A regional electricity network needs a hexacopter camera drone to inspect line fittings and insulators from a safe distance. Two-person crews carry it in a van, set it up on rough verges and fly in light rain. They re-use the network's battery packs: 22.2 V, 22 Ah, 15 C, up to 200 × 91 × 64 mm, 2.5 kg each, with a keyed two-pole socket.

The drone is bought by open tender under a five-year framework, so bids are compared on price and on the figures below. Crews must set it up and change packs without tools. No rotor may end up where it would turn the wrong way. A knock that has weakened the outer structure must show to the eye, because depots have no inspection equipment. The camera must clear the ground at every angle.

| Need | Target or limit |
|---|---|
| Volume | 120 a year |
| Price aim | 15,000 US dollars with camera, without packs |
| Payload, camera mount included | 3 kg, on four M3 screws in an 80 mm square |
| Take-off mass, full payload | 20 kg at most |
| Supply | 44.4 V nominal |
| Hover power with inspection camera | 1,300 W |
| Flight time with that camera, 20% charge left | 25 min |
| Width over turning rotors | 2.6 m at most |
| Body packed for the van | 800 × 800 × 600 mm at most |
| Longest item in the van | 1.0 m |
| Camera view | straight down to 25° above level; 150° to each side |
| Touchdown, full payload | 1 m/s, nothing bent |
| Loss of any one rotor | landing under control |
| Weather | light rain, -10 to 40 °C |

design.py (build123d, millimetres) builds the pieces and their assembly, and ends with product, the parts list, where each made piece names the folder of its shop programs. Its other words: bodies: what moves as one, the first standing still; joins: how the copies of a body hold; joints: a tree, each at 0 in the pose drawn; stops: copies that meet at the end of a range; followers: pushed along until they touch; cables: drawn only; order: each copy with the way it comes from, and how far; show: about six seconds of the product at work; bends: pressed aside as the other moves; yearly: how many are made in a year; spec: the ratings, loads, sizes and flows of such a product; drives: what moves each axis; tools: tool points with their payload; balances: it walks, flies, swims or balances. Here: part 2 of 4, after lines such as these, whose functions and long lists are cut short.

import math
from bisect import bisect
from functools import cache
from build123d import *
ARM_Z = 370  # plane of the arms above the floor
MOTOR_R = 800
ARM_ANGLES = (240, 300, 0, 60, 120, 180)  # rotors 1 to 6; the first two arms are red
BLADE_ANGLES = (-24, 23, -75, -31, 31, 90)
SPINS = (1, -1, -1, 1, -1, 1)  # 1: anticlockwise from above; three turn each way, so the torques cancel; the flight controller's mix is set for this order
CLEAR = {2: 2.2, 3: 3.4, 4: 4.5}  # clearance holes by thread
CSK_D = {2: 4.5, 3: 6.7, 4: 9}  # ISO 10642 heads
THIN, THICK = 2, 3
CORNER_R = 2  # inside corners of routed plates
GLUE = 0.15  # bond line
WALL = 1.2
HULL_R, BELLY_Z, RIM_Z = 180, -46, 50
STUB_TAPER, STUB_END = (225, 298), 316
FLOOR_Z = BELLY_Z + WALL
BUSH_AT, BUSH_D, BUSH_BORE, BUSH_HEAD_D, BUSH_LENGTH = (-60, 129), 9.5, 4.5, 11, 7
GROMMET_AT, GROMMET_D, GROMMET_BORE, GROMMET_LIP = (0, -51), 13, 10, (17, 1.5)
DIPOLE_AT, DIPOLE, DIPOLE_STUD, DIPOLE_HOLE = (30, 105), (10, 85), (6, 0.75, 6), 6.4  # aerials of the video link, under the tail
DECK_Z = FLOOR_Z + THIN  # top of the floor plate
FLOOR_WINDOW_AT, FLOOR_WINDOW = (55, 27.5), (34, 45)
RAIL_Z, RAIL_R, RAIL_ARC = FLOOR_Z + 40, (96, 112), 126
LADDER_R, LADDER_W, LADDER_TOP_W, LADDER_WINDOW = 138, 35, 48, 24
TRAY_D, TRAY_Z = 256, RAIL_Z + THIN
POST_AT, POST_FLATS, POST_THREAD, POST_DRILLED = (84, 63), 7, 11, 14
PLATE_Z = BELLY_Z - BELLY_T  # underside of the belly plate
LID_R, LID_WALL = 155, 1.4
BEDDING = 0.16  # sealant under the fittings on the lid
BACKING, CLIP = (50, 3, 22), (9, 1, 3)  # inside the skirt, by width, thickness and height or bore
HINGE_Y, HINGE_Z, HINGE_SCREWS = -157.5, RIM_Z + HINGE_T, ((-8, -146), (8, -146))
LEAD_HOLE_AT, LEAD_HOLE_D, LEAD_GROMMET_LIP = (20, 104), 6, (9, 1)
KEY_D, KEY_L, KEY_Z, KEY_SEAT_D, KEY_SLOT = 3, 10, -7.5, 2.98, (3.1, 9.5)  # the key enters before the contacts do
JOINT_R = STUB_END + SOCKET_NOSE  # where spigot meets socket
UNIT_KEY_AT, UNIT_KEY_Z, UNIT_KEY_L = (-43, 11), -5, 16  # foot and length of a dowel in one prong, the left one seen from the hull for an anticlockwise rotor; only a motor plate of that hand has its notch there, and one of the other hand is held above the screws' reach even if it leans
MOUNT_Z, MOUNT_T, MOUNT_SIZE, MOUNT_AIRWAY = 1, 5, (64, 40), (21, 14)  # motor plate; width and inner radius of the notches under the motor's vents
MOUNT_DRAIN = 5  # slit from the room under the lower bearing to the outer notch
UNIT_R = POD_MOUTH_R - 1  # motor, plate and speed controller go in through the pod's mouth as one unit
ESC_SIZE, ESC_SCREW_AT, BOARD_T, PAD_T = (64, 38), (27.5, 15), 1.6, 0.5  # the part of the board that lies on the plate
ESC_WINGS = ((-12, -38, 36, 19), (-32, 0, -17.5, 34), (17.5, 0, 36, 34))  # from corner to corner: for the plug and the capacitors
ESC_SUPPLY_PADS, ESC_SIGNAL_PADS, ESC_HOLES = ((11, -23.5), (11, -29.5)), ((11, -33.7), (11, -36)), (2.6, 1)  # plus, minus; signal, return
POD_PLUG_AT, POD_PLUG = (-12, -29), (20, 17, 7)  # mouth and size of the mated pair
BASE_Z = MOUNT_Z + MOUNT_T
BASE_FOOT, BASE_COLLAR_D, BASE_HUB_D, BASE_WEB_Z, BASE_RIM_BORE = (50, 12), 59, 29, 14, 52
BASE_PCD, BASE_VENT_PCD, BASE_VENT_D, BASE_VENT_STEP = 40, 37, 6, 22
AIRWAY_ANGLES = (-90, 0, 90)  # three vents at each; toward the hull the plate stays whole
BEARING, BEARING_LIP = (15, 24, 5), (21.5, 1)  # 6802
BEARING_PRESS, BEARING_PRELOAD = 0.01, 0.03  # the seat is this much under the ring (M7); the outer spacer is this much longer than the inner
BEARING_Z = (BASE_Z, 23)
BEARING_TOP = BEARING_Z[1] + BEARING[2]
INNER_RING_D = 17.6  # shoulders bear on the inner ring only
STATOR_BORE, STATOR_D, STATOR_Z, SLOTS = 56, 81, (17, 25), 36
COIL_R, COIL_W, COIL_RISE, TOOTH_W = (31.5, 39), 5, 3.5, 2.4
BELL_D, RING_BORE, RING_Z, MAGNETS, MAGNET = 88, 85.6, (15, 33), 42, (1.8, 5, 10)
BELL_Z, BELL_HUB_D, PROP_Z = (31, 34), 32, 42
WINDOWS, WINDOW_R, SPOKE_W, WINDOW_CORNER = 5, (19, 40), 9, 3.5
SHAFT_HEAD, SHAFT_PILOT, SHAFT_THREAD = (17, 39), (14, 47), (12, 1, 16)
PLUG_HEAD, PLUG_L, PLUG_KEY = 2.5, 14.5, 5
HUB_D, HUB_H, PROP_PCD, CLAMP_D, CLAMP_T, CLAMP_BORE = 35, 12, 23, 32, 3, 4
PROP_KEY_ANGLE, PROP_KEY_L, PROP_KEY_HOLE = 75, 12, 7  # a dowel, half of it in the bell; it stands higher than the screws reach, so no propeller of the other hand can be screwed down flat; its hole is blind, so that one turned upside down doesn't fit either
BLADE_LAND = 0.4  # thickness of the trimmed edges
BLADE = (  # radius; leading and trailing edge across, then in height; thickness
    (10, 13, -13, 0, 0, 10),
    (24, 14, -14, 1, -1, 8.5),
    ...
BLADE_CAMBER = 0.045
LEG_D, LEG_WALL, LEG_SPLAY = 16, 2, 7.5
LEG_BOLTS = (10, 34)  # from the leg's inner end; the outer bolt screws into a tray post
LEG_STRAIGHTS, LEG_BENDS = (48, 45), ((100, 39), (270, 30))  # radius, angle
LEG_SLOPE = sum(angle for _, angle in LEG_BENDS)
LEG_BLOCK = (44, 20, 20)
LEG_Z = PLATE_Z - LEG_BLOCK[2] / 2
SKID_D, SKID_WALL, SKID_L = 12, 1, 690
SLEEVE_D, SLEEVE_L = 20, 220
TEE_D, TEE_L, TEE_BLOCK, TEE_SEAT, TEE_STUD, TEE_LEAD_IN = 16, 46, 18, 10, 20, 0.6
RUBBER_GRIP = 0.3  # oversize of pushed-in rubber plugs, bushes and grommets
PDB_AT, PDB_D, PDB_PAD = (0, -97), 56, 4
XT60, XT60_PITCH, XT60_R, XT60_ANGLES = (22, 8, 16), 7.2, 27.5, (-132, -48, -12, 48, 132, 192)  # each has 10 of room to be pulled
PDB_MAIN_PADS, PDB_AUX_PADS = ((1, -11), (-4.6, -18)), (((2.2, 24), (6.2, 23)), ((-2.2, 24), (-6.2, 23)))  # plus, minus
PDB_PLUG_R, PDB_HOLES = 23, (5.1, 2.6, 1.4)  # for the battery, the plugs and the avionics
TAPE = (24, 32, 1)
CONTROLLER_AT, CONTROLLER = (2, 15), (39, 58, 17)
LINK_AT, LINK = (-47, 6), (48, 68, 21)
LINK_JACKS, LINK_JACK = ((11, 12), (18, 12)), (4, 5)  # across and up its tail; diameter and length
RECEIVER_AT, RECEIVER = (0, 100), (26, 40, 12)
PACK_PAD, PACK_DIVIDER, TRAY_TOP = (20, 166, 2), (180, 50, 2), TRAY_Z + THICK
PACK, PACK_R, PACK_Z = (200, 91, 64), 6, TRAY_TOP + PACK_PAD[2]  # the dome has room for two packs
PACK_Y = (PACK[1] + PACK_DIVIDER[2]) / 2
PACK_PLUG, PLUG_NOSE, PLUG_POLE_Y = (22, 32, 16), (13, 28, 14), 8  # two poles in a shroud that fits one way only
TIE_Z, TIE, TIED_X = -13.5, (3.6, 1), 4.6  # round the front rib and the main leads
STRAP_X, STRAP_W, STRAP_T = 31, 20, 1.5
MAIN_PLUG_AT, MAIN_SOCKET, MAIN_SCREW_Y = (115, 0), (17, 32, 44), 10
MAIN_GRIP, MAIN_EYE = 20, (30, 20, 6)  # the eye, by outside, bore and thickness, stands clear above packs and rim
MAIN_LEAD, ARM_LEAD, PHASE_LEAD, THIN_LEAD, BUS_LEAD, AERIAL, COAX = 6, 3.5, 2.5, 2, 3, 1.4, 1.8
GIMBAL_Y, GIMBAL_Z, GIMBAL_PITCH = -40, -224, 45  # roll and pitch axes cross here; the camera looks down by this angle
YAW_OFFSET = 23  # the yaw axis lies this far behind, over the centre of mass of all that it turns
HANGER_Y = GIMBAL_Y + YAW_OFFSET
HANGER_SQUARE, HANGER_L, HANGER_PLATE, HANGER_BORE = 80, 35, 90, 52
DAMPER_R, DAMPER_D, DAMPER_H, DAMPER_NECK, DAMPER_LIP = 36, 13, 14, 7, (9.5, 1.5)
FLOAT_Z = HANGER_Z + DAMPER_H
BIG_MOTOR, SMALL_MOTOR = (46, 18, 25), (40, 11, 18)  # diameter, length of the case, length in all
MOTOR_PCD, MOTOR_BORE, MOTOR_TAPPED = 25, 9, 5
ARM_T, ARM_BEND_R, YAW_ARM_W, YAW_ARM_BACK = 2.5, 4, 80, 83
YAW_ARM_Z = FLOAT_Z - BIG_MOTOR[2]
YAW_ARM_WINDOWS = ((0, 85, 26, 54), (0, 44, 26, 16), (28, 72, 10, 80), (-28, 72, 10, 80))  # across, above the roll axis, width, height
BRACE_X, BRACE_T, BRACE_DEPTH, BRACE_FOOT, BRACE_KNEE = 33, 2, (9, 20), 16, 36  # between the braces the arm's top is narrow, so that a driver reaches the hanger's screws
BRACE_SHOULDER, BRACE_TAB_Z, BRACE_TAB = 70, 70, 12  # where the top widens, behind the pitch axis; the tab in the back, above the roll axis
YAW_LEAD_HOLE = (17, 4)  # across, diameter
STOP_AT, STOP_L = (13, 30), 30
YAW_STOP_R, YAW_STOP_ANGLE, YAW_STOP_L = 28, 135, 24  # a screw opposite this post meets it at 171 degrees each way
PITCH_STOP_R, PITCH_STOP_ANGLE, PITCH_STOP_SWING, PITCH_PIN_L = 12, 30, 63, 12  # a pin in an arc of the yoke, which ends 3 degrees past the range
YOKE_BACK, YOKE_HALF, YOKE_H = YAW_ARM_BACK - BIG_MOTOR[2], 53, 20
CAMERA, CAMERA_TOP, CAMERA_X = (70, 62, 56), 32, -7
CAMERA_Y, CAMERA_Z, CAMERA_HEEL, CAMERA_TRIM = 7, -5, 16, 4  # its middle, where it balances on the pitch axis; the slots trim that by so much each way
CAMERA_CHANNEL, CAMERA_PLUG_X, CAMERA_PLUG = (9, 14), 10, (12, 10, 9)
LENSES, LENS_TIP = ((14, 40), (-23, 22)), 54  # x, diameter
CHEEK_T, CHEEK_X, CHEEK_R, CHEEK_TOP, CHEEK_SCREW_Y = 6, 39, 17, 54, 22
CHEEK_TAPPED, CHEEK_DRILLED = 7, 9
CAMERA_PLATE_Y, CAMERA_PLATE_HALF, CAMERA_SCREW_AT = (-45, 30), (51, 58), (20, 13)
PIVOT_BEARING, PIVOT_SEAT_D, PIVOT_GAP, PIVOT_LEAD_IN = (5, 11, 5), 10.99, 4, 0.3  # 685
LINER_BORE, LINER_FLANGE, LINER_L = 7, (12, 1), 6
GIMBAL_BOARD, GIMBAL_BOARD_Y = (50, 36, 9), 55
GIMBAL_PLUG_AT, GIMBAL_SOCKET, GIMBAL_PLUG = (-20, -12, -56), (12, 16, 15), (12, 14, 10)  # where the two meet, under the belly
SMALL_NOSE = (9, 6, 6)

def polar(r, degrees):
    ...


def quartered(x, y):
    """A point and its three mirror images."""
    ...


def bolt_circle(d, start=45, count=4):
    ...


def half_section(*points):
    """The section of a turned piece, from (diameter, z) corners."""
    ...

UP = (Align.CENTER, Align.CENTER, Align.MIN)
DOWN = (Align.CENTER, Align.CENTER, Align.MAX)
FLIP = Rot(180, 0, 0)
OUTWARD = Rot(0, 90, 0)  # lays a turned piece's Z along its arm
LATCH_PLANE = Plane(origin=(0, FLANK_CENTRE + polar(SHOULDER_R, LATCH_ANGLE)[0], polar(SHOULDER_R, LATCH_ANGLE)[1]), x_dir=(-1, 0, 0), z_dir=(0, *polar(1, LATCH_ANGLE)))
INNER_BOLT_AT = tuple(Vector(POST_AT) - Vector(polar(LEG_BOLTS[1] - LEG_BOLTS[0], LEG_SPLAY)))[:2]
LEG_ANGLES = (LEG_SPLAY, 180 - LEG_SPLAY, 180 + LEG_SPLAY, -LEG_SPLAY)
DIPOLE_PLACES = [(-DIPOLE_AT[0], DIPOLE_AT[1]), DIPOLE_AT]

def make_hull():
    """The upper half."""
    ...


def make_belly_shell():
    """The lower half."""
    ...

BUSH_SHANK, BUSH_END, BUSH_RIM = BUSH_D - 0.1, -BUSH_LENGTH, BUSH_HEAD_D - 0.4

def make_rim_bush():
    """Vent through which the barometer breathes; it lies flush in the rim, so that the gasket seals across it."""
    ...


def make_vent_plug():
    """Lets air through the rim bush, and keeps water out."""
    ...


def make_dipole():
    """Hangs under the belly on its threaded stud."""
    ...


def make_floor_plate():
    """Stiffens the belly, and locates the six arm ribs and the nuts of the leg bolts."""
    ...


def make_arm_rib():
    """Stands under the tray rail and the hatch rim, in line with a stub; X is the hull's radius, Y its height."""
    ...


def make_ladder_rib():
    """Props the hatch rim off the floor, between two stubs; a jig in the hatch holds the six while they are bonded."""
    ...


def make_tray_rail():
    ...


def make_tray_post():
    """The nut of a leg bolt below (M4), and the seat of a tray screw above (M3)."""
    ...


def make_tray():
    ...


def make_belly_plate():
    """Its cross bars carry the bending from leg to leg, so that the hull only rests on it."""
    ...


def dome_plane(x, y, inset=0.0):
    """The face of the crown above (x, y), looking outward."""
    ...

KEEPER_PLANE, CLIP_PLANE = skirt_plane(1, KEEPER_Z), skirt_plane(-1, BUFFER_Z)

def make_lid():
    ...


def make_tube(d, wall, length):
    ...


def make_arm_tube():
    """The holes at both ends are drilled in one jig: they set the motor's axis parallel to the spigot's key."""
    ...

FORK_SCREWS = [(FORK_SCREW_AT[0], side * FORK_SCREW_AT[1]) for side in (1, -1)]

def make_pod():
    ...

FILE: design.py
def make_motor_plate_ccw():
    """Carries the motor, holds its lower bearing in, and cools the speed controller; its notches lead air to the motor's vents, and rain out of them."""
    (length, width), (airway, inner) = MOUNT_SIZE, MOUNT_AIRWAY
    with BuildPart() as plate:
        with BuildSketch() as outline:
            Rectangle(length, width)
            Rectangle(length, width, align=(Align.MAX, Align.CENTER))
            Circle(UNIT_R, mode=Mode.INTERSECT)
            with Locations(*[Rot(0, 0, a) * Pos(inner, 0) for a in AIRWAY_ANGLES]):
                Rectangle(length, airway, align=(Align.MIN, Align.CENTER), mode=Mode.SUBTRACT)
            fillet(outline.vertices(), 1.2)
            Circle(BEARING_LIP[0] / 2, mode=Mode.SUBTRACT)
            Rectangle(length, MOUNT_DRAIN, align=(Align.MIN, Align.CENTER), mode=Mode.SUBTRACT)
            with Locations(UNIT_KEY_AT):
                Circle(CLEAR[3] / 2, mode=Mode.SUBTRACT)
            for places, d in ((FORK_SCREWS, 4), (quartered(*ESC_SCREW_AT), 3)):
                with Locations(*places):
                    Circle(d / 2, mode=Mode.SUBTRACT)
        extrude(amount=MOUNT_T)
        with Locations(FLIP), Locations(*bolt_circle(BASE_PCD)):
            CounterSinkHole(CLEAR[4] / 2, CSK_D[4] / 2, counter_sink_angle=90)
    return plate.part


def make_motor_plate_cw():
    with BuildPart() as plate:
        add(mirror(make_motor_plate_ccw(), Plane.XZ, mode=Mode.PRIVATE))
    return plate.part


def esc_outline():
    with BuildSketch() as outline:
        Rectangle(*ESC_SIZE)
        for x0, y0, x1, y1 in ESC_WINGS:
            with Locations((x0, y0)):
                Rectangle(x1 - x0, y1 - y0, align=Align.MIN)
        Circle(UNIT_R, mode=Mode.INTERSECT)
        fillet(outline.vertices(), 1)
    return outline.sketch


def make_speed_controller():
    with BuildPart() as board:
        extrude(esc_outline(), amount=BOARD_T, dir=(0, 0, 1))
        for places, d in zip((quartered(*ESC_SCREW_AT), ESC_SUPPLY_PADS, ESC_SIGNAL_PADS), (3.2, *ESC_HOLES)):
            with Locations(*places):
                Hole(d / 2)
    return board.part


def make_pod_plug():
    """A mated pair lying on the speed controller, keyed by one chamfer; its four tails bend down into the board."""
    (mouth, middle), (length, width, height) = POD_PLUG_AT, POD_PLUG
    with BuildPart() as plug:
        with Locations((mouth, middle, BOARD_T)):
            Box(length, width, height, align=(Align.MIN, Align.CENTER, Align.MIN))
        chamfer(plug.edges().filter_by(Axis.X).group_by(Axis.Z)[-1].sort_by(Axis.Y)[-1], 2)
        for pads, d in zip((ESC_SUPPLY_PADS, ESC_SIGNAL_PADS), ESC_HOLES):
            for x, y in pads:
                with Locations((x, y, BOARD_T + height / 2)):
                    Cylinder(d / 2 - 0.1, BOARD_T + height / 2, align=DOWN)
                    with Locations((d / 2, 0, 0)):
                        Box(x - mouth - length + d, d, d, align=(Align.MAX, Align.CENTER, Align.CENTER))
    return plug.part


def make_thermal_pad():
    with BuildPart() as pad:
        with BuildSketch():
            RectangleRounded(*ESC_SIZE, 1)
            with Locations(*quartered(*ESC_SCREW_AT)):
                Circle(3.2 / 2, mode=Mode.SUBTRACT)
        extrude(amount=PAD_T)
    return pad.part


BASE_SEAT_D, BASE_TOP = STATOR_BORE - 0.06, BEARING_TOP + BEARING_LIP[1]
BASE_OUTSIDE = [
    (BASE_FOOT[0] - 1, BASE_Z), (BASE_FOOT[0], BASE_Z + 0.5), BASE_FOOT, (BASE_COLLAR_D, BASE_FOOT[1]), (BASE_COLLAR_D, STATOR_Z[0]),
    (BASE_SEAT_D, STATOR_Z[0]), (BASE_SEAT_D, STATOR_Z[1] - 0.5), (BASE_SEAT_D - 1, STATOR_Z[1]), (BASE_HUB_D, STATOR_Z[1]), (BASE_HUB_D, BASE_TOP),
]
BEARING_SEAT = BEARING[1] - BEARING_PRESS
BASE_INSIDE = [(BEARING_SEAT + 0.6, BASE_Z), (BEARING_SEAT, BASE_Z + 0.3), (BEARING_SEAT, BEARING_TOP), (BEARING_LIP[0], BEARING_TOP), (BEARING_LIP[0], BASE_TOP)]
BASE_VENTS = [polar(BASE_VENT_PCD / 2, a + k * BASE_VENT_STEP) for a in AIRWAY_ANGLES for k in (-1, 0, 1)]


def make_motor_base():
    with BuildPart() as base:
        revolve(half_section(*BASE_OUTSIDE, *BASE_INSIDE[::-1]), Axis.Z)
        with BuildSketch(Plane.XY.offset(BASE_WEB_Z)):
            Circle(BASE_RIM_BORE / 2)
            Circle(BASE_HUB_D / 2, mode=Mode.SUBTRACT)
        extrude(amount=BASE_TOP, mode=Mode.SUBTRACT)
        with Locations(*bolt_circle(BASE_PCD)):
            Hole(4 / 2, BASE_TOP)
        with Locations(*BASE_VENTS):
            Hole(BASE_VENT_D / 2, BASE_TOP)
    return base.part


@cache
def make_stator_core():
    with BuildPart() as core:
        with BuildSketch(Plane.XY.offset(STATOR_Z[0])):
            Circle(COIL_R[0] - 0.5)
            Circle(STATOR_BORE / 2, mode=Mode.SUBTRACT)
            root, shoe, tip, a, b = COIL_R[0] - 1, COIL_R[1] + 0.2, STATOR_D / 2 - 0.1, TOOTH_W / 2, COIL_W / 2 + 0.3
            with PolarLocations(0, SLOTS):
                Polygon((root, -a), (shoe, -a), (shoe, -b), (tip, -b), (tip, b), (shoe, b), (shoe, a), (root, a), align=None)
        extrude(amount=STATOR_Z[1] - STATOR_Z[0])
    return core.part


@cache
def make_winding():
    """A coil on each tooth, and the ring of links under them."""
    height = STATOR_Z[1] - STATOR_Z[0]
    with BuildPart() as coil:
        with BuildSketch(Plane.YZ.offset(COIL_R[0])):
            SlotOverall(height + 2 * COIL_RISE, COIL_W, rotation=90)
            Rectangle(TOOTH_W, height, mode=Mode.SUBTRACT)
        extrude(amount=COIL_R[1] - COIL_R[0])
    with BuildPart() as winding:
        with Locations((0, 0, sum(STATOR_Z) / 2)), PolarLocations(0, SLOTS):
            add(coil.part)
        with BuildSketch(Plane.XY.offset(STATOR_Z[0] - COIL_RISE - 0.5)):
            Circle(COIL_R[0] + 2)
            Circle(COIL_R[0] - 1, mode=Mode.SUBTRACT)
        extrude(amount=2)
    return winding.part


def make_magnet_ring():
    with BuildPart() as ring:
        with BuildSketch(Plane.XY.offset(RING_Z[0])):
            Circle(BELL_D / 2)
            Circle(RING_BORE / 2, mode=Mode.SUBTRACT)
        extrude(amount=RING_Z[1] - RING_Z[0])
        with Locations((0, 0, sum(STATOR_Z) / 2)), PolarLocations(RING_BORE / 2 - MAGNET[0], MAGNETS):
            Box(MAGNET[0] + 0.1, *MAGNET[1:], align=(Align.MIN, Align.CENTER, Align.CENTER))
    return ring.part


BELL_SEAT_D, BELL_BORE = RING_BORE - 0.06, BEARING[0] - 0.02
BELL_OUTSIDE = [
    (INNER_RING_D, BEARING_TOP), (INNER_RING_D, BELL_Z[0]), (BELL_SEAT_D - 0.6, BELL_Z[0]), (BELL_SEAT_D, BELL_Z[0] + 0.3), (BELL_SEAT_D, RING_Z[1]),
    (BELL_D, RING_Z[1]), (BELL_D, BELL_Z[1]), (BELL_HUB_D, BELL_Z[1]), (BELL_HUB_D, PROP_Z),
]
BELL_INSIDE = [(SHAFT_HEAD[0] + 0.2, PROP_Z), (SHAFT_HEAD[0] + 0.2, SHAFT_HEAD[1]), (BELL_BORE + 0.8, SHAFT_HEAD[1]), (BELL_BORE, SHAFT_HEAD[1] - 0.4), (BELL_BORE, BEARING_TOP)]


def bell_windows():
    with BuildSketch() as windows:
        Circle(WINDOW_R[1])
        Circle(WINDOW_R[0], mode=Mode.SUBTRACT)
        with PolarLocations(0, WINDOWS, start_angle=-36):
            Rectangle(BELL_D, SPOKE_W, align=(Align.MIN, Align.CENTER), mode=Mode.SUBTRACT)
        fillet(windows.vertices(), WINDOW_CORNER)
    return windows.sketch


def make_bell():
    with BuildPart() as bell:
        revolve(half_section(*BELL_OUTSIDE, *BELL_INSIDE), Axis.Z)
        extrude(bell_windows(), amount=PROP_Z, dir=(0, 0, 1), mode=Mode.SUBTRACT)
        with Locations(*bolt_circle(PROP_PCD)):
            Hole(3 / 2, PROP_Z)
        with Locations(*[polar(PROP_PCD / 2, spin * PROP_KEY_ANGLE) for spin in (1, -1)]):
            Hole(KEY_SEAT_D / 2, PROP_Z)
    return bell.part


SHAFT_END, SHAFT_BORE = BASE_Z + 0.3, SHAFT_THREAD[0] - SHAFT_THREAD[1]
SHAFT_OUTSIDE = [
    (BEARING[0] - 1, SHAFT_END), (BEARING[0], SHAFT_END + 0.5), (BEARING[0], SHAFT_HEAD[1]), SHAFT_HEAD, (SHAFT_HEAD[0], PROP_Z - 0.3),
    (SHAFT_PILOT[0] - 0.05, PROP_Z - 0.3), (SHAFT_PILOT[0] - 0.05, SHAFT_PILOT[1] - 0.5), (SHAFT_PILOT[0] - 1.05, SHAFT_PILOT[1]),
]


def make_shaft():
    thread_end = SHAFT_END + SHAFT_THREAD[2]
    with BuildPart() as shaft:
        revolve(half_section(*SHAFT_OUTSIDE, (SHAFT_BORE, SHAFT_PILOT[1]), (SHAFT_BORE, thread_end), (SHAFT_THREAD[0], thread_end), (SHAFT_THREAD[0], SHAFT_END)), Axis.Z)
    return shaft.part


PLUG_RELIEF = (10.5, 2)
PLUG_OUTSIDE = [
    (SHAFT_THREAD[0] - 1.6, PLUG_L), (SHAFT_THREAD[0], PLUG_L - 0.8), (SHAFT_THREAD[0], PLUG_RELIEF[1]), PLUG_RELIEF, (PLUG_RELIEF[0], 0),
    (INNER_RING_D, 0), (INNER_RING_D, -PLUG_HEAD),
]


def make_shaft_plug():
    """Draws the shaft's head, bell, inner rings and spacer tight; a 5 mm hexagon key turns it."""
    with BuildPart() as plug:
        revolve(half_section(*PLUG_OUTSIDE, (0, -PLUG_HEAD), (0, PLUG_L)), Axis.Z)
        with BuildSketch():
            RegularPolygon(PLUG_KEY / 2, 6, major_radius=False)
        extrude(amount=PLUG_L, both=True, mode=Mode.SUBTRACT)
    return plug.part


SPACER_L = BEARING_Z[1] - BEARING_Z[0] - BEARING[2]
INNER_SPACER, OUTER_SPACER = (INNER_RING_D, BEARING[0] + 0.1), (BEARING[1] - 0.1, BEARING_LIP[0])  # outside, bore


def make_inner_spacer():
    return make_tube(INNER_SPACER[0], (INNER_SPACER[0] - INNER_SPACER[1]) / 2, SPACER_L)


def make_outer_spacer():
    return make_tube(OUTER_SPACER[0], (OUTER_SPACER[0] - OUTER_SPACER[1]) / 2, SPACER_L + BEARING_PRELOAD)


def make_bearing_ring(size, outer):
    bore, outside, width = size
    split = bore + 0.32 * (outside - bore)
    return make_tube(outside, (outside - split) / 2 - 0.015, width) if outer else make_tube(split, (split - bore) / 2, width)


def blade_rows(count=26):
    """The blade's rows at even steps, on a smooth curve through the given ones."""
    radii = [row[0] for row in BLADE]
    slopes = [[(b - a) / (after[0] - before[0]) for a, b in zip(before, after)] for before, after in zip(BLADE[:1] + BLADE, BLADE[1:] + BLADE[-1:])]
    rows = []
    for i in range(count):
        r = radii[0] + (radii[-1] - radii[0]) * i / (count - 1)
        k = min(bisect(radii, r), len(radii) - 1) - 1
        h = radii[k + 1] - radii[k]
        t = (r - radii[k]) / h
        rows.append([(1 + 2 * t) * (1 - t) ** 2 * a + t * (1 - t) ** 2 * h * p + t * t * (3 - 2 * t) * b + t * t * (t - 1) * h * q for a, b, p, q in zip(BLADE[k], BLADE[k + 1], slopes[k], slopes[k + 1])])
    return rows


def blade_foil(r):
    """0 at the oval root, 1 where it has turned into an aerofoil; and the share of the chord at which it is thickest."""
    foil = min((r - BLADE[0][0]) / 60, 1)
    return foil, 0.55 / (1.1 + 0.45 * foil)


def blade_point(row, s, side):
    """At the share s of the chord, on the upper face (1), the lower face (-1) or the camber line (0)."""
    r, lead_y, trail_y, lead_z, trail_z, thick = row
    foil, peak = blade_foil(r)
    half = BLADE_LAND / 2 + (thick - BLADE_LAND) / 2 * (s / peak) ** 0.55 * ((1 - s) / (1 - peak)) ** (0.55 + 0.45 * foil)
    camber = 4 * s * (1 - s) * BLADE_CAMBER * foil * (lead_y - trail_y)
    return Vector(r, lead_y + s * (trail_y - lead_y), lead_z + s * (trail_z - lead_z) + camber + side * half)


def blade_line(row, side):
    points = [blade_point(row, s, side) for s in (0, 0.04, 0.13, 0.28, 0.47, 0.68, 0.87, 1)]
    return Edge.make_spline(points, parameters=[0, 0.07, 0.18, 0.33, 0.51, 0.7, 0.88, 1])


def blade_section(row):
    upper, lower = blade_line(row, 1), blade_line(row, -1)
    return Face(Wire([upper, Edge.make_line(upper @ 1, lower @ 1), lower, Edge.make_line(lower @ 0, upper @ 0)]))


@cache
def make_propeller_ccw():
    """Turns anticlockwise; the origin is the middle of the hub."""
    edge = HUB_H / 2
    with BuildPart() as blade:
        loft([blade_section(row) for row in blade_rows()])
    with BuildPart() as propeller:
        revolve(half_section((0, -edge), (HUB_D - 2, -edge), (HUB_D, -1.4), (HUB_D, 1.4), (HUB_D - 2, edge), (0, edge)), Axis.Z)
        with PolarLocations(0, 2):
            add(blade.part)
        Cylinder(SHAFT_PILOT[0] / 2, 2 * HUB_H, mode=Mode.SUBTRACT)
        with Locations(*bolt_circle(PROP_PCD)):
            Cylinder(CLEAR[3] / 2, 2 * HUB_H, mode=Mode.SUBTRACT)
        with Locations((*polar(PROP_PCD / 2, PROP_KEY_ANGLE), -edge)):
            Cylinder(CLEAR[3] / 2, PROP_KEY_HOLE, align=UP, mode=Mode.SUBTRACT)
    return propeller.part


def make_propeller_cw():
    with BuildPart() as propeller:
        add(mirror(make_propeller_ccw(), Plane.XZ, mode=Mode.PRIVATE))
    return propeller.part


def make_propeller_clamp():
    with BuildPart() as clamp:
        Cylinder(CLAMP_D / 2, CLAMP_T, align=UP)
        Hole(CLAMP_BORE / 2)
        with Locations((0, 0, CLAMP_T)), Locations(*bolt_circle(PROP_PCD)):
            CounterSinkHole(CLEAR[3] / 2, CSK_D[3] / 2, counter_sink_angle=90)
    return clamp.part


# ---------------------------------------------------------------- undercarriage; a leg starts at its origin along X and bends down

LEG_DROP = LEG_Z + ARM_Z - SLEEVE_D / 2  # from the leg's root to the axis of the skid


def leg_path():
    """The centre line down to the seat on the tee, the length of its last straight, and where it meets the skid's axis."""
    (r1, a1), (r2, a2) = LEG_BENDS
    with BuildLine() as path:
        Line((0, 0), (LEG_STRAIGHTS[0], 0))
        knee = CenterArc((LEG_STRAIGHTS[0], -r1), r1, 90, -a1)
        thigh = PolarLine(knee @ 1, LEG_STRAIGHTS[1], -a1)
        bow = CenterArc(thigh @ 1 - Vector(polar(r2, 90 - a1)), r2, 90 - a1, -a2)
        last = (LEG_DROP + (bow @ 1).Y) / math.sin(math.radians(LEG_SLOPE)) - TEE_SEAT
        shin = PolarLine(bow @ 1, last, -LEG_SLOPE)
    foot = shin @ 1 + Vector(polar(TEE_SEAT, -LEG_SLOPE))
    return Plane.XZ * path.wire(), last, Vector(foot.X, 0, foot.Y)


LEG_PATH, LEG_LAST, LEG_FOOT = leg_path()
TEE_SKEW = math.degrees(math.asin(math.cos(math.radians(LEG_SLOPE)) * math.sin(math.radians(LEG_SPLAY))))  # the splay, as the skid sees it


def make_leg():
    with BuildPart() as leg:
        with BuildSketch(Plane.YZ):
            Circle(LEG_D / 2)
            Circle(LEG_D / 2 - LEG_WALL, mode=Mode.SUBTRACT)
        sweep(path=LEG_PATH)
        with Locations(*[(x, 0) for x in LEG_BOLTS]):
            Cylinder(CLEAR[4] / 2, 2 * LEG_D, mode=Mode.SUBTRACT)
    return leg.part


LEG_BLOCK_BORE, LEG_BLOCK_CHAMFER = LEG_D + 0.1, 4


def make_leg_block():
    length, width, height = LEG_BLOCK
    with BuildPart() as block:
        with BuildSketch(Plane.YZ) as section:
            Rectangle(width, height)
            chamfer(section.vertices().group_by(Axis.Y)[0], LEG_BLOCK_CHAMFER)
            Circle(LEG_BLOCK_BORE / 2, mode=Mode.SUBTRACT)
        extrude(amount=length)
        with Locations(*[(x, 0) for x in LEG_BOLTS]):
            Hole(CLEAR[4] / 2)
    return block.part


TEE_STUD_D, TEE_BORE = LEG_D - 2 * LEG_WALL - 2 * GLUE, SKID_D + 0.1


def make_tee():
    """The skid runs along Y; the stud leans by the leg's splay, as the skid sees it."""
    with BuildPart() as tee:
        Cylinder(TEE_BLOCK / 2, TEE_BLOCK, rotation=(90, 0, 0))
        Box(TEE_BLOCK, TEE_BLOCK, TEE_SEAT + 1, align=UP)
        Cylinder(TEE_D / 2, TEE_L, rotation=(90, 0, 0))
        with Locations(Rot(TEE_SKEW, 0, 0) * Pos(0, 0, TEE_SEAT)):
            Box(TEE_L, TEE_L, TEE_STUD, align=UP, mode=Mode.SUBTRACT)
            Cylinder(TEE_STUD_D / 2, TEE_STUD, align=UP)
        chamfer(tee.edges().filter_by(GeomType.CIRCLE).sort_by(Axis.Z)[-1], TEE_LEAD_IN)
        with Locations(Pos(0, TEE_L / 2) * Rot(-90, 0, 0), Pos(0, -TEE_L / 2) * Rot(90, 0, 0)):
            CounterSinkHole(TEE_BORE / 2, TEE_BORE / 2 + TEE_LEAD_IN, depth=TEE_L / 2, counter_sink_angle=90)
        Cylinder(3 / 2, TEE_BLOCK, align=DOWN, mode=Mode.SUBTRACT)
    return tee.part


def make_skid():
    return make_tube(SKID_D, SKID_WALL, SKID_L)


def make_skid_sleeve():
    return make_tube(SLEEVE_D, (SLEEVE_D - SKID_D) / 2, SLEEVE_L)


def make_end_plug(d, wall):
    with BuildPart() as plug:
        Cylinder(d / 2, 4, align=UP)
        fillet(plug.edges().sort_by(Axis.Z)[-1], 2.5)
        Cylinder((d + RUBBER_GRIP) / 2 - wall, 7, align=DOWN)
    return plug.part


# ---------------------------------------------------------------- electrics


PDB_PLUG_PADS = [[tuple(Vector(PDB_PLUG_R, side * XT60_PITCH / 2).rotate(Axis.Z, a))[:2] for side in (1, -1)] for a in XT60_ANGLES]


def make_distributor():
    with BuildPart() as board:
        Cylinder(PDB_D / 2, BOARD_T, align=UP)
        for pairs, d in zip(([PDB_MAIN_PADS], PDB_PLUG_PADS, PDB_AUX_PADS), PDB_HOLES):
            with Locations(*[at for pair in pairs for at in pair]):
                Hole(d / 2)
    return board.part


def make_distributor_pad():
    with BuildPart() as pad:
        Cylinder(PDB_D / 2 - 3, PDB_PAD, align=UP)
    return pad.part


def make_foam_tape():
    with BuildPart() as tape:
        Box(*TAPE, align=UP)
    return tape.part


def make_xt60():
    """A mated pair on edge, along X, keyed by its two chamfers; its tails bend down into the board, plus to the left."""
    length, width, height = XT60
    with BuildPart() as plug:
        Box(length, width, height, align=(Align.MIN, Align.CENTER, Align.MIN))
        chamfer(plug.edges().filter_by(Axis.X).group_by(Axis.Z)[-1], 2.5)
        with Locations((0.7 * length, width / 2, height / 2), (0.7 * length, -width / 2, height / 2)):
            Box(8, 1, 9, mode=Mode.SUBTRACT)
        for pole in (1, -1):
            with Locations((PDB_PLUG_R - XT60_R, pole * XT60_PITCH / 2, (height + pole * XT60_PITCH) / 2)):
                Cylinder(PDB_HOLES[1] / 2 - 0.1, (height + pole * XT60_PITCH) / 2 + BOARD_T, align=DOWN)
                with Locations((-0.5, pole, 0)):
                    Box(XT60_R - PDB_PLUG_R + 1, 2.6, 2.6, align=(Align.MIN, Align.MAX if pole > 0 else Align.MIN, Align.CENTER))
    return plug.part


def make_case(size, radius=3):
    with BuildPart() as case:
        with BuildSketch():
            RectangleRounded(*size[:2], radius)
        extrude(amount=size[2])
        chamfer(case.edges().group_by(Axis.Z)[-1], 0.6)
    return case.part


def make_flight_controller():
    """With the two blocks of its servo and bus plugs at the tail."""
    with BuildPart() as unit:
        add(make_case(CONTROLLER))
        with Locations(*[(x, CONTROLLER[1] / 2 + 7, CONTROLLER[2] / 2) for x in (-9, 9)]):
            Box(14, 14, 10)
    return unit.part


def make_video_link():
    width, length, height = LINK
    with BuildPart() as unit:
        add(make_case(LINK))
        with BuildSketch(Plane.XY.offset(height)):
            with Locations((0, -length / 4)):
                with GridLocations(2.6, 0, 7, 1):
                    Rectangle(1.4, 20)
                Circle(10, mode=Mode.INTERSECT)
            with Locations(*quartered(width / 2 - 4, length / 2 - 4)):
                Circle(2)
        extrude(amount=-1, mode=Mode.SUBTRACT)
        with Locations((0, length / 2, height - 4)), GridLocations(3.4, 0, 11, 1):
            Box(2, 3, 3, mode=Mode.SUBTRACT)
        with Locations(*[Pos(x, length / 2, z) * Rot(-90, 0, 0) for x, z in LINK_JACKS]):
            Cylinder(LINK_JACK[0] / 2, LINK_JACK[1], align=UP)
    return unit.part


def plug_nose(play=0.0):
    """The shroud round a battery plug's two contacts; the chamfered end is minus."""
    with BuildSketch() as nose:
        Rectangle(PLUG_NOSE[0] + play, PLUG_NOSE[1] + play)
        chamfer(nose.vertices().group_by(Axis.Y)[0], 4)
    return nose.sketch


def make_pack():
    with BuildPart() as pack:
        Box(*PACK, align=UP)
        fillet(pack.edges(), PACK_R)
        extrude(Pos(0, 0, PACK[2]) * plug_nose(), amount=PLUG_NOSE[2] + 1, dir=(0, 0, -1), mode=Mode.SUBTRACT)
    return pack.part


def make_pack_plug():
    """Its nose points down, and its two leads leave along X."""
    with BuildPart() as plug:
        add(make_case(PACK_PLUG))
        extrude(plug_nose(), amount=PLUG_NOSE[2], dir=(0, 0, -1))
    return plug.part


def make_main_socket():
    """Stands on the tray, in the plus lead."""
    with BuildPart() as socket:
        add(make_case(MAIN_SOCKET))
        extrude(Pos(0, 0, MAIN_SOCKET[2]) * plug_nose(0.1), amount=PLUG_NOSE[2] + 1, dir=(0, 0, -1), mode=Mode.SUBTRACT)
        with Locations((0, MAIN_SCREW_Y), (0, -MAIN_SCREW_Y)):
            Cylinder(3 / 2, 7, align=UP, mode=Mode.SUBTRACT)
    return socket.part


def make_main_plug():
    """Bridges the socket's two contacts; a finger pulls it by the eye."""
    outside, bore, thick = MAIN_EYE
    with BuildPart() as plug:
        add(make_case((*MAIN_SOCKET[:2], MAIN_GRIP)))
        extrude(plug_nose(), amount=PLUG_NOSE[2], dir=(0, 0, -1))
        with BuildSketch(Plane.YZ):
            with Locations((0, MAIN_GRIP + bore / 2 + 1)):
                Circle(outside / 2)
                Circle(bore / 2, mode=Mode.SUBTRACT)
        extrude(amount=thick / 2, both=True)
    return plug.part


def make_cable_tie():
    """Round a ladder rib and the two main leads before it, which lie toward +Y."""
    width, thick = TIE
    with BuildSketch() as held:
        Rectangle(LADDER_W, THIN, align=(Align.CENTER, Align.MAX))
        Polygon((-LADDER_W / 2, 0), (LADDER_W / 2, 0), (TIED_X + 2, MAIN_LEAD), (-TIED_X - 2, MAIN_LEAD), align=None)
    with BuildPart() as tie:
        with BuildSketch():
            offset(held.sketch, thick)
            add(held.sketch, mode=Mode.SUBTRACT)
        extrude(amount=width / 2, both=True)
    return tie.part


def make_pack_pad():
    """Keeps the packs from sliding, and off the tray's screws."""
    with BuildPart() as pad:
        with BuildSketch():
            RectangleRounded(*PACK_PAD[:2], 5)
            with Locations((0, POST_AT[1]), (0, -POST_AT[1])):
                Circle(4, mode=Mode.SUBTRACT)
        extrude(amount=PACK_PAD[2])
    return pad.part


def make_pack_divider():
    """Gives the packs room to swell."""
    with BuildPart() as divider:
        with BuildSketch():
            RectangleRounded(*PACK_DIVIDER[:2], 5)
        extrude(amount=PACK_DIVIDER[2])
    return divider.part


def make_strap():
    """A loop over both packs and under the tray, through two slots."""
    with BuildSketch(Plane.YZ) as held:
        with Locations((0, TRAY_Z)):
            Rectangle(2 * PACK_Y + PACK[1], PACK_Z + PACK[2] - TRAY_Z, align=(Align.CENTER, Align.MIN))
        fillet(held.vertices().group_by(Axis.Y)[-1], PACK_R)
    with BuildPart() as strap:
        with BuildSketch(Plane.YZ):
            offset(held.sketch_local, STRAP_T)
            add(held.sketch_local, mode=Mode.SUBTRACT)
        extrude(amount=STRAP_W / 2, both=True)
    return strap.part


def make_grommet(bore, hole, lip, wall):
    lip_d, lip_t = lip
    with BuildPart() as grommet:
        revolve(half_section((bore, -lip_t), (lip_d, -lip_t), (lip_d, 0), (hole, 0), (hole, wall), (lip_d, wall), (lip_d, wall + lip_t), (bore, wall + lip_t)), Axis.Z)
    return grommet.part


# ---------------------------------------------------------------- gimbal

DAMPER_PLACES = bolt_circle(2 * DAMPER_R, 0)
YAW_POST_AT, YAW_SCREW_AT = polar(YAW_STOP_R, YAW_STOP_ANGLE), polar(-YAW_STOP_R, YAW_STOP_ANGLE)
YAW_ARM_UNDER = YAW_ARM_Z - ARM_T - GIMBAL_Z  # above the roll axis


def motor_holes():
    """The face of a gimbal motor: four M3 round the hollow shaft."""
    with BuildSketch() as holes:
        Circle(MOTOR_BORE / 2)
        with Locations(*bolt_circle(MOTOR_PCD)):
            Circle(CLEAR[3] / 2)
    return holes.sketch


def make_hanger_plate():
    with BuildPart() as plate:
        with BuildSketch():
            RectangleRounded(HANGER_PLATE, HANGER_PLATE, 5)
            Circle(HANGER_BORE / 2, mode=Mode.SUBTRACT)
            with Locations(YAW_POST_AT):
                Circle(6, mode=Mode.SUBTRACT)
            with Locations(*DAMPER_PLACES):
                Circle(DAMPER_NECK / 2, mode=Mode.SUBTRACT)
            with Locations(*quartered(HANGER_SQUARE / 2, HANGER_SQUARE / 2)):
                Circle(CLEAR[3] / 2, mode=Mode.SUBTRACT)
        extrude(amount=THIN)
    return plate.part


def make_floating_plate():
    """Sits on top of the dampers, so that they carry the gimbal in compression."""
    with BuildPart() as plate:
        with BuildSketch():
            side = DAMPER_R * math.sqrt(2) + 2 * DAMPER_NECK
            RectangleRounded(side, side, DAMPER_NECK, rotation=45)
            with Locations(*DAMPER_PLACES):
                Circle(DAMPER_NECK / 2, mode=Mode.SUBTRACT)
            with Locations(YAW_POST_AT):
                Circle(CLEAR[3] / 2, mode=Mode.SUBTRACT)
            add(motor_holes(), mode=Mode.SUBTRACT)
        extrude(amount=THIN)
    return plate.part


def make_damper():
    lip_d, lip_t = DAMPER_LIP
    with BuildPart() as damper:
        Sphere(DAMPER_D / 2)
        Cylinder(lip_d / 2, DAMPER_H)
        Cylinder(DAMPER_NECK / 2, DAMPER_H + 2 * THIN)
        with Locations(Pos(0, 0, DAMPER_H / 2 + THIN), FLIP * Pos(0, 0, DAMPER_H / 2 + THIN)):
            Cone(lip_d / 2, DAMPER_NECK / 2, lip_t, align=UP)
        Hole(2)
    return damper.part


def make_standoff(length):
    with BuildPart() as post:
        with BuildSketch():
            RegularPolygon(5.5 / 2, 6, major_radius=False)
            Circle(3 / 2, mode=Mode.SUBTRACT)
        extrude(amount=length)
    return post.part


def make_motor_part(size, output):
    """Half of a gimbal motor, whose case is screwed down at z = 0; the output runs on a journal in it."""
    d, case, length = size
    with BuildPart() as part:
        if output:
            revolve(half_section((MOTOR_BORE, case - 4), (15, case - 4), (15, case + 0.5), (d, case + 0.5), (d, length - 1), (d - 2, length), (MOTOR_BORE, length)), Axis.Z)
        else:
            revolve(half_section((MOTOR_BORE, 0), (d - 2, 0), (d, 1), (d, case), (15.06, case), (15.06, case - 4.05), (MOTOR_BORE, case - 4.05)), Axis.Z)
        with Locations(Pos(0, 0, length) if output else FLIP), Locations(*bolt_circle(MOTOR_PCD)):
            Cylinder(3 / 2, MOTOR_TAPPED, align=DOWN, mode=Mode.SUBTRACT)
    return part.part


def make_liner():
    """Keeps the leads off the sheet's edge where they enter a hollow shaft."""
    with BuildPart() as liner:
        revolve(half_section((LINER_BORE, LINER_FLANGE[1]), LINER_FLANGE, (LINER_FLANGE[0], 0), (MOTOR_BORE + RUBBER_GRIP, 0), (MOTOR_BORE + RUBBER_GRIP, -LINER_L), (LINER_BORE, -LINER_L)), Axis.Z)
    return liner.part

def yaw_arm_top():
    """From before the yaw axis back to the bend."""
    nose, half, end = BIG_MOTOR[0] / 2 + 2, YAW_ARM_W / 2, YAW_ARM_BACK - ARM_BEND_R
    right = [(nose, YAW_OFFSET - nose), (BRACE_X, YAW_OFFSET), (BRACE_X, BRACE_SHOULDER), (half, BRACE_SHOULDER), (half, end)]
    with BuildSketch() as top:
        Polygon(*right, *[(-x, y) for x, y in right[::-1]], align=None)
        fillet(top.vertices().group_by(Axis.Y)[0], 4)
        with Locations((0, GIMBAL_BOARD_Y)):
            RectangleRounded(GIMBAL_BOARD[0] - 16, GIMBAL_BOARD[1] - 16, CORNER_R, mode=Mode.SUBTRACT)
        with Locations((0, YAW_OFFSET)):
            add(motor_holes(), mode=Mode.SUBTRACT)
            with Locations((YAW_LEAD_HOLE[0], 0), (-YAW_LEAD_HOLE[0], 0)):
                Circle(YAW_LEAD_HOLE[1] / 2, mode=Mode.SUBTRACT)
            with Locations(YAW_SCREW_AT):
                Circle(3 / 2, mode=Mode.SUBTRACT)
    return top.sketch


def yaw_arm_back():
    """From the bend down round the roll axis; Y is the height above that axis."""
    nose, half, start = BIG_MOTOR[0] / 2, YAW_ARM_W / 2, YAW_ARM_UNDER - ARM_BEND_R
    with BuildSketch() as back:
        Circle(nose)
        Polygon((-nose, 0), (nose, 0), (half, 14), (half, start), (-half, start), (-half, 14), align=None)
        add(motor_holes(), mode=Mode.SUBTRACT)
        for x, z, width, height in YAW_ARM_WINDOWS:
            with Locations((x, z)):
                RectangleRounded(width, height, CORNER_R, mode=Mode.SUBTRACT)
        with Locations((BRACE_X, BRACE_TAB_Z), (-BRACE_X, BRACE_TAB_Z)):
            Rectangle(2 * BRACE_T + 0.3, BRACE_TAB + 0.3, mode=Mode.SUBTRACT)
        with Locations(STOP_AT, (-STOP_AT[0], STOP_AT[1])):
            Circle(CLEAR[3] / 2, mode=Mode.SUBTRACT)
    return back.sketch


def bend_section():
    """A quarter turn of the gimbal's sheet, between +X and +Y."""
    with BuildSketch() as section:
        Circle(ARM_BEND_R + ARM_T)
        Circle(ARM_BEND_R, mode=Mode.SUBTRACT)
        Rectangle(YOKE_H, YOKE_H, align=Align.MIN, mode=Mode.INTERSECT)
    return section.sketch


def make_yaw_arm():
    """The origin is where the roll and pitch axes cross."""
    under = YAW_ARM_UNDER
    with BuildPart() as arm:
        extrude(Pos(0, 0, under) * yaw_arm_top(), amount=ARM_T, dir=(0, 0, 1))
        extrude(Pos(0, YAW_ARM_BACK - ARM_BEND_R, under - ARM_BEND_R) * (Plane.YZ * bend_section()), amount=YAW_ARM_W / 2, both=True)
        extrude(Plane.XZ.offset(-YAW_ARM_BACK) * yaw_arm_back(), amount=ARM_T, dir=(0, 1, 0))
    return arm.part


def make_brace():
    """Closes each side of the yaw arm into a channel: it lies along the edge of the top, and its tab in a notch of the back. X runs back, Y up."""
    back, under, (foot, deep), corner, shoulder = YAW_ARM_BACK, YAW_ARM_UNDER, BRACE_DEPTH, ARM_BEND_R + 0.5, BRACE_SHOULDER - 0.3
    with BuildPart() as brace:
        with BuildSketch():
            Polygon(
                (back, BRACE_FOOT), (back, under - corner), (back - corner, under), (shoulder, under), (shoulder, under + ARM_T), (YAW_OFFSET, under + ARM_T),
                (YAW_OFFSET, under - foot), (back - deep, under - BRACE_KNEE), (back - foot, BRACE_FOOT), align=None,
            )
            with Locations((back, BRACE_TAB_Z)):
                Rectangle(2 * ARM_T, BRACE_TAB)
            with Locations((back - deep, under - BRACE_KNEE / 2 + 1)):
                Circle(foot, mode=Mode.SUBTRACT)
        extrude(amount=BRACE_T)
    return brace.part


def yoke_back():
    with BuildSketch() as back:
        Rectangle(2 * (YOKE_HALF - ARM_BEND_R), YOKE_H)
        Circle(CHEEK_R + 1)
        add(motor_holes(), mode=Mode.SUBTRACT)
    return back.sketch


def yoke_side(driven):
    """About the pitch axis; X runs back to the bend."""
    with BuildSketch() as side:
        Rectangle(YOKE_BACK - ARM_T - ARM_BEND_R, YOKE_H, align=(Align.MIN, Align.CENTER))
        Circle(CHEEK_R + 1)
        if driven:
            add(motor_holes(), mode=Mode.SUBTRACT)
        else:
            Circle(CLEAR[3] / 2, mode=Mode.SUBTRACT)
            with BuildLine(mode=Mode.PRIVATE):
                swing = CenterArc((0, 0), PITCH_STOP_R, 180 - PITCH_STOP_SWING, 2 * PITCH_STOP_SWING)
            SlotArc(swing, KEY_D + 0.8, mode=Mode.SUBTRACT)
    return side.sketch


def make_yoke():
    with BuildPart() as yoke:
        extrude(Plane.XZ.offset(-YOKE_BACK) * yoke_back(), amount=ARM_T, dir=(0, -1, 0))
        for side in (1, -1):
            extrude(Pos(side * (YOKE_HALF - ARM_BEND_R), YOKE_BACK - ARM_T - ARM_BEND_R) * Rot(0, 0, 45 - 45 * side) * bend_section(), amount=YOKE_H / 2, both=True)
            extrude(Plane.YZ.offset(side * YOKE_HALF) * yoke_side(side > 0), amount=ARM_T, dir=(side, 0, 0))
    return yoke.part


def cheek_outline():
    """About the pitch axis; Y runs up to the camera plate."""
    with BuildSketch() as outline:
        Circle(CHEEK_R)
        Polygon((-CHEEK_R, 0), (CHEEK_R, 0), (CHEEK_TOP / 2, CAMERA_TOP - 12), (CHEEK_TOP / 2, CAMERA_TOP), (-CHEEK_TOP / 2, CAMERA_TOP), (-CHEEK_TOP / 2, CAMERA_TOP - 12), align=None)
    return outline.sketch


@cache
def cheek_blank():
    with BuildPart() as cheek:
        extrude(cheek_outline(), amount=CHEEK_T, dir=(0, 0, 1))
        with Locations(*[Pos(x, CAMERA_TOP, CHEEK_T / 2) * Rot(-90, 0, 0) for x in (-CHEEK_SCREW_Y, CHEEK_SCREW_Y)]):
            Cylinder(3 / 2, CHEEK_TAPPED, align=DOWN, mode=Mode.SUBTRACT)
            Cylinder(2.5 / 2, CHEEK_DRILLED, align=DOWN, mode=Mode.SUBTRACT)
    return cheek.part


def make_drive_cheek():
    """Screwed to the pitch motor's output, with the heads sunk on the camera's side."""
    with BuildPart() as cheek:
        add(cheek_blank())
        Hole(MOTOR_BORE / 2)
        with Locations((0, 0, CHEEK_T)), Locations(*bolt_circle(MOTOR_PCD)):
            CounterSinkHole(CLEAR[3] / 2, CSK_D[3] / 2, counter_sink_angle=90)
    return cheek.part


PITCH_PIN_AT = polar(PITCH_STOP_R, PITCH_STOP_ANGLE)


def make_idle_cheek():
    with BuildPart() as cheek:
        add(cheek_blank())
        with Locations(PITCH_PIN_AT):
            Hole(KEY_SEAT_D / 2)
        with Locations((0, 0, CHEEK_T)):
            CounterBoreHole(PIVOT_BEARING[1] / 2 - 1, PIVOT_SEAT_D / 2, PIVOT_BEARING[2])
            Cone(PIVOT_SEAT_D / 2, PIVOT_SEAT_D / 2 + PIVOT_LEAD_IN, PIVOT_LEAD_IN, align=DOWN, mode=Mode.SUBTRACT)
    return cheek.part


PIVOT_OUTSIDE = [
    (PIVOT_BEARING[0] - 0.6, PIVOT_GAP + PIVOT_BEARING[2]), (PIVOT_BEARING[0], PIVOT_GAP + PIVOT_BEARING[2] - 0.3), (PIVOT_BEARING[0], PIVOT_GAP),
    (6.6, PIVOT_GAP), (6.6, PIVOT_GAP - 1), (10, PIVOT_GAP - 1), (10, 0),
]


def make_pivot():
    with BuildPart() as pivot:
        revolve(half_section(*PIVOT_OUTSIDE, (3, 0), (3, PIVOT_OUTSIDE[0][1])), Axis.Z)
    return pivot.part


CHEEK_TOP_SCREWS = quartered(CHEEK_X, CHEEK_SCREW_Y)
CAMERA_SCREWS = [(x, CAMERA_Y + y) for x, y in quartered(*CAMERA_SCREW_AT)]
CAMERA_UNDER = CAMERA_Z - CAMERA[2] / 2


def make_camera_plate():
    (front, rear), (waist, ear) = CAMERA_PLATE_Y, CAMERA_PLATE_HALF
    flank = [(waist - 3, front), (ear, front + 9), (waist, front + 22), (waist, rear - 20), (ear - 2, rear - 8), (waist - 2, rear)]
    with BuildPart() as plate:
        with BuildSketch() as outline:
            Polygon(*flank, *[(-x, y) for x, y in flank[::-1]], align=None)
            fillet(outline.vertices(), 4)
            with Locations((0, -6)):
                SlotOverall(58, 5, rotation=90, mode=Mode.SUBTRACT)
            with Locations((waist - 6, -10), (6 - waist, -10)):
                SlotOverall(48, 5, rotation=90, mode=Mode.SUBTRACT)
            with Locations(*CHEEK_TOP_SCREWS):
                Circle(CLEAR[3] / 2, mode=Mode.SUBTRACT)
            with Locations(*CAMERA_SCREWS):
                SlotCenterToCenter(2 * CAMERA_TRIM, CLEAR[3], rotation=90, mode=Mode.SUBTRACT)
        extrude(amount=THIN)
    return plate.part


def make_camera():
    """Zoom and thermal camera in one block, looking along -Y, with the gimbal's gyro in it; its lead runs down a channel in the side."""
    with BuildPart() as camera:
        with Locations((0, CAMERA_Y, CAMERA_Z)):
            Box(*CAMERA)
        fillet(camera.edges().filter_by(Axis.Y), 5)
        with Locations(Pos(0, CAMERA_Y + CAMERA[1] / 2, CAMERA_UNDER) * Rot(45, 0, 0)):
            Box(2 * CAMERA[0], 2 * CAMERA_HEEL, CAMERA_HEEL * math.sqrt(2), mode=Mode.SUBTRACT)
        with Locations((CAMERA[0] / 2, 0, CAMERA_CHANNEL[1] / 2)):
            Box(2 * CAMERA_CHANNEL[0], CAMERA_CHANNEL[1], CAMERA[2], align=DOWN, mode=Mode.SUBTRACT)
        for x, d in LENSES:
            with Locations(Pos(x, CAMERA_Y - LENS_TIP, CAMERA_Z) * Rot(90, 0, 0)):
                Cylinder(d / 2, LENS_TIP - CAMERA[1] / 2, align=DOWN)
                Cone(d / 2 - 5, d / 2 - 2, 3, align=DOWN, mode=Mode.SUBTRACT)
        with Locations((0, 0, CAMERA_TOP)), Locations(*CAMERA_SCREWS):
            Cylinder(5, CAMERA_TOP - CAMERA_Z, align=DOWN)
            Cylinder(3 / 2, CHEEK_TAPPED, align=DOWN, mode=Mode.SUBTRACT)
        with Locations((CAMERA_PLUG_X, 0, CAMERA_UNDER)):
            Box(*SMALL_NOSE, align=UP, mode=Mode.SUBTRACT)
    return camera.part


def make_camera_plug():
    """A right-angle plug; its nose points up."""
    with BuildPart() as plug:
        Box(*CAMERA_PLUG, align=DOWN)
        Box(*SMALL_NOSE, align=UP)
    return plug.part


def make_gimbal_socket():
    """Its mouth is at the origin and looks along Y; its back lies on the belly."""
    width, length, height = GIMBAL_SOCKET
    with BuildPart() as socket:
        with Locations((0, -length / 2, BELLY_Z - GIMBAL_PLUG_AT[2])):
            Box(width, length, height, align=DOWN)
        Box(*SMALL_NOSE, rotation=(90, 0, 0), align=UP, mode=Mode.SUBTRACT)
    return socket.part


def make_gimbal_plug():
    with BuildPart() as plug:
        Box(*GIMBAL_PLUG, align=(Align.CENTER, Align.MIN, Align.CENTER))
        Box(*SMALL_NOSE, rotation=(90, 0, 0), align=UP)
    return plug.part


# ---------------------------------------------------------------- fasteners


@cache
def make_screw(head, d, length):
    """cap: ISO 4762; button: ISO 7380; sunk: ISO 10642; pan: tapping screw; set: ISO 4026."""
    crown = {
        "cap": [(1.5 * d + 1, 0), (1.5 * d + 1, 0.9 * d), (1.3 * d + 1, d)],
        "button": [(1.9 * d, 0), (1.9 * d, 0.08 * d), (1.6 * d, 0.3 * d), (0.8 * d, 0.55 * d)],
        "pan": [(1.9 * d, 0), (1.9 * d, 0.5 * d), (1.3 * d, 0.8 * d)],
        "sunk": [(2.23 * d, 0)],
        "set": [],
    }[head]
    neck = (d, -0.615 * d if head == "sunk" else 0)
    top = crown[-1][1] if crown else 0
    with BuildPart() as screw:
        revolve(half_section((0, -length), (0.77 * d, -length), (d, 0.12 * d - length), neck, *crown, (0, top)), Axis.Z)
        with BuildSketch(Plane.XY.offset(top)):
            RegularPolygon((0.26 if head == "set" else 0.33) * d, 6, major_radius=False)
        extrude(amount=-0.4 * d, mode=Mode.SUBTRACT)
    return screw.part


def make_nut(d, flats, height):
    with BuildPart() as nut:
        with BuildSketch():
            RegularPolygon(flats / 2, 6, major_radius=False, rotation=30)
            Circle(d / 2, mode=Mode.SUBTRACT)
        extrude(amount=height)
    return nut.part


def make_dowel(length):
    with BuildPart() as dowel:
        Cylinder(KEY_D / 2, length, align=UP)
        chamfer(dowel.edges().filter_by(GeomType.CIRCLE), 0.3)
    return dowel.part


# ---------------------------------------------------------------- places

AIR = Pos(0, 0, ARM_Z)
ARMS = [AIR * Rot(0, 0, a) for a in ARM_ANGLES]
HANDS = [Rot(0, 0, 90 - 90 * spin) for spin in SPINS]  # the key is on top for an anticlockwise rotor and underneath for a clockwise one, so that no arm fits a socket of the other hand
SOCKETS = [arm * Pos(STUB_END, 0, 0) * OUTWARD for arm in ARMS]
SPIGOTS = [arm * Pos(JOINT_R, 0, 0) * OUTWARD for arm in ARMS]
KEYED_SOCKETS, KEYED_SPIGOTS = [[place * hand for place, hand in zip(places, HANDS)] for places in (SOCKETS, SPIGOTS)]
PODS = [arm * Pos(MOTOR_R, 0, 0) for arm in ARMS]
ROTORS = [AIR * Pos(*polar(MOTOR_R, a)) * Rot(0, 0, blade) for a, blade in zip(ARM_ANGLES, BLADE_ANGLES)]
ESC_Z = MOUNT_Z - PAD_T - BOARD_T  # the side that carries the parts, which faces down
ESC = Pos(0, 0, ESC_Z + BOARD_T) * FLIP
CLAMP_Z = PROP_Z + HUB_H
BUSH = AIR * Pos(*BUSH_AT, RIM_Z)
HINGE = AIR * Pos(0, HINGE_Y, HINGE_Z)
LATCH, KEEPER = AIR * LATCH_PLANE.location, AIR * KEEPER_PLANE.offset(BEDDING).location
LEAD_CLIP = AIR * CLIP_PLANE.location * Pos(0, 0, -LID_WALL - GLUE - BACKING[1] - 0.1) * FLIP * Rot(0, 0, -90)
LEAD_HOLE = AIR * dome_plane(*LEAD_HOLE_AT).location
LEG_NUTS, TRAY_POSTS = [[AIR * Pos(*at, FLOOR_Z) * Rot(0, 0, a) for at, a in zip(quartered(*bolt), LEG_ANGLES)] for bolt in (INNER_BOLT_AT, POST_AT)]
LEGS = [AIR * Pos(*at, LEG_Z) * Rot(0, 0, a) * Pos(-LEG_BOLTS[1], 0, 0) for at, a in zip(quartered(*POST_AT), LEG_ANGLES)]
SHINS = [(leg * Rot(0, LEG_SLOPE - 90, 0)).z_axis.direction for leg in LEGS]  # up each leg from its foot
FEET = [(leg * Pos(LEG_FOOT)).position for leg in LEGS]
TEES = [Plane(origin=foot, x_dir=Vector(0, foot.Y, 0).cross(Vector(up.X, 0, up.Z)), z_dir=(up.X, 0, up.Z)).location for foot, up in zip(FEET, SHINS)]
SKID_ENDS = [Pos(x, y, FEET[0].Z) * Rot(-math.copysign(90, y), 0, 0) for x, y in quartered(FEET[0].X, SKID_L / 2)]
PDB = AIR * Pos(*PDB_AT, FLOOR_Z + PDB_PAD)
XT60S = [PDB * Rot(0, 0, a) * Pos(XT60_R, 0, BOARD_T) for a in XT60_ANGLES]
UNITS = {  # where the tape of each unit lies
    "Flight controller": (*CONTROLLER_AT, DECK_Z),
    "Video link": (*LINK_AT, DECK_Z),
    "Power module": (*FLOOR_WINDOW_AT, FLOOR_Z),
    "Regulator": (FLOOR_WINDOW_AT[0], -FLOOR_WINDOW_AT[1], FLOOR_Z),
    "Receiver": (*RECEIVER_AT, FLOOR_Z),
}
ON_TAPE = {name: AIR * Pos(x, y, z + TAPE[2]) for name, (x, y, z) in UNITS.items()}
PACKS = [AIR * Pos(0, side * PACK_Y, PACK_Z) for side in (1, -1)]
MAIN_PLUG = AIR * Pos(*MAIN_PLUG_AT, TRAY_TOP + MAIN_SOCKET[2])
HANGER = AIR * Pos(0, HANGER_Y, 0)
GIMBAL = AIR * Pos(0, GIMBAL_Y, GIMBAL_Z)
CRADLE = GIMBAL * Rot(GIMBAL_PITCH, 0, 0)
YAW_MOTOR = HANGER * Pos(0, 0, YAW_ARM_Z)
ROLL_MOTOR = GIMBAL * Pos(0, YAW_ARM_BACK, 0) * Rot(90, 0, 0)
PITCH_CASE, PITCH_OUTPUT = [frame * Pos(YOKE_HALF, 0, 0) * Rot(0, -90, 0) for frame in (GIMBAL, CRADLE)]
CHEEKS = [CRADLE * Plane(origin=(CAMERA_X + side * CHEEK_X + CHEEK_T / 2, 0, 0), x_dir=(0, -1, 0), z_dir=(-1, 0, 0)).location for side in (1, -1)]
PIVOT = GIMBAL * Pos(-YOKE_HALF, 0, 0) * OUTWARD
STOP_POSTS = [ROLL_MOTOR * Pos(side * STOP_AT[0], STOP_AT[1], 0) for side in (1, -1)]
YAW_POST = HANGER * Pos(*YAW_POST_AT, FLOAT_Z)
GIMBAL_BOARD_AT = GIMBAL * Pos(0, GIMBAL_BOARD_Y, YAW_ARM_UNDER) * Rot(0, 180, 0)


def each(places, *steps):
    """Every place with every step; a step is a Location, a Plane or a point."""
    steps = [s if isinstance(s, Location) else s.location if isinstance(s, Plane) else Pos(*s) for s in steps]
    return [place * step for place in places for step in steps]


def copies(piece, places):
    return [place * piece for place in places]


MOTOR_SCREWS = bolt_circle(MOTOR_PCD)
GIMBAL_SCREW_FACES = [
    YAW_MOTOR * Pos(0, 0, BIG_MOTOR[2] + THIN), YAW_MOTOR * Pos(0, 0, -ARM_T) * FLIP,
    ROLL_MOTOR * Pos(0, 0, -ARM_T) * FLIP, ROLL_MOTOR * Pos(0, 0, BIG_MOTOR[2] + ARM_T), PITCH_CASE * Pos(0, 0, -ARM_T) * FLIP,
]

if __name__ == "__main__":
    tube, pod, motor_case, motor_output = make_arm_tube(), make_pod(), make_motor_part(BIG_MOTOR, False), make_motor_part(BIG_MOTOR, True)
    assembly = Compound(children=[
        AIR * make_hull(),  # Hull-1
        AIR * make_belly_shell(),  # Belly shell-1
        *copies(make_dipole(), each([AIR * Pos(0, 0, BELLY_Z)], *DIPOLE_PLACES)),  # Video aerial
        *copies(make_nut(DIPOLE_STUD[0], 10, 3.2), each([AIR * Pos(0, 0, FLOOR_Z)], *DIPOLE_PLACES)),  # Aerial nut
        BUSH * make_rim_bush(),  # Rim bush-1
        BUSH * Pos(0, 0, BUSH_END) * make_vent_plug(),  # Vent plug-1
        AIR * Pos(*GROMMET_AT, BELLY_Z) * make_grommet(GROMMET_BORE, GROMMET_D, GROMMET_LIP, WALL),  # Grommet-1
        AIR * Pos(0, 0, FLOOR_Z) * make_floor_plate(),  # Floor plate-1
        *copies(make_arm_rib(), each(ARMS, Plane.XZ.offset(-THIN / 2))),  # Arm rib
        *copies(make_ladder_rib(), each(ARMS, Rot(0, 0, 30) * Plane.YZ.offset(LADDER_R).location)),  # Ladder rib
        *copies(make_tray_rail(), each([AIR * Pos(0, 0, RAIL_Z)], Rot(0, 0, 0), Rot(0, 0, 180))),  # Tray rail
        *copies(make_tray_post(), TRAY_POSTS),  # Tray post
        AIR * Pos(0, 0, TRAY_Z) * make_tray(),  # Tray-1
        *copies(make_screw("sunk", 3, 12), each([AIR * Pos(0, 0, TRAY_TOP)], *quartered(*POST_AT))),  # Tray screw
        AIR * Pos(0, 0, PLATE_Z) * make_belly_plate(),  # Belly plate-1
        AIR * make_lid(),  # Lid-1
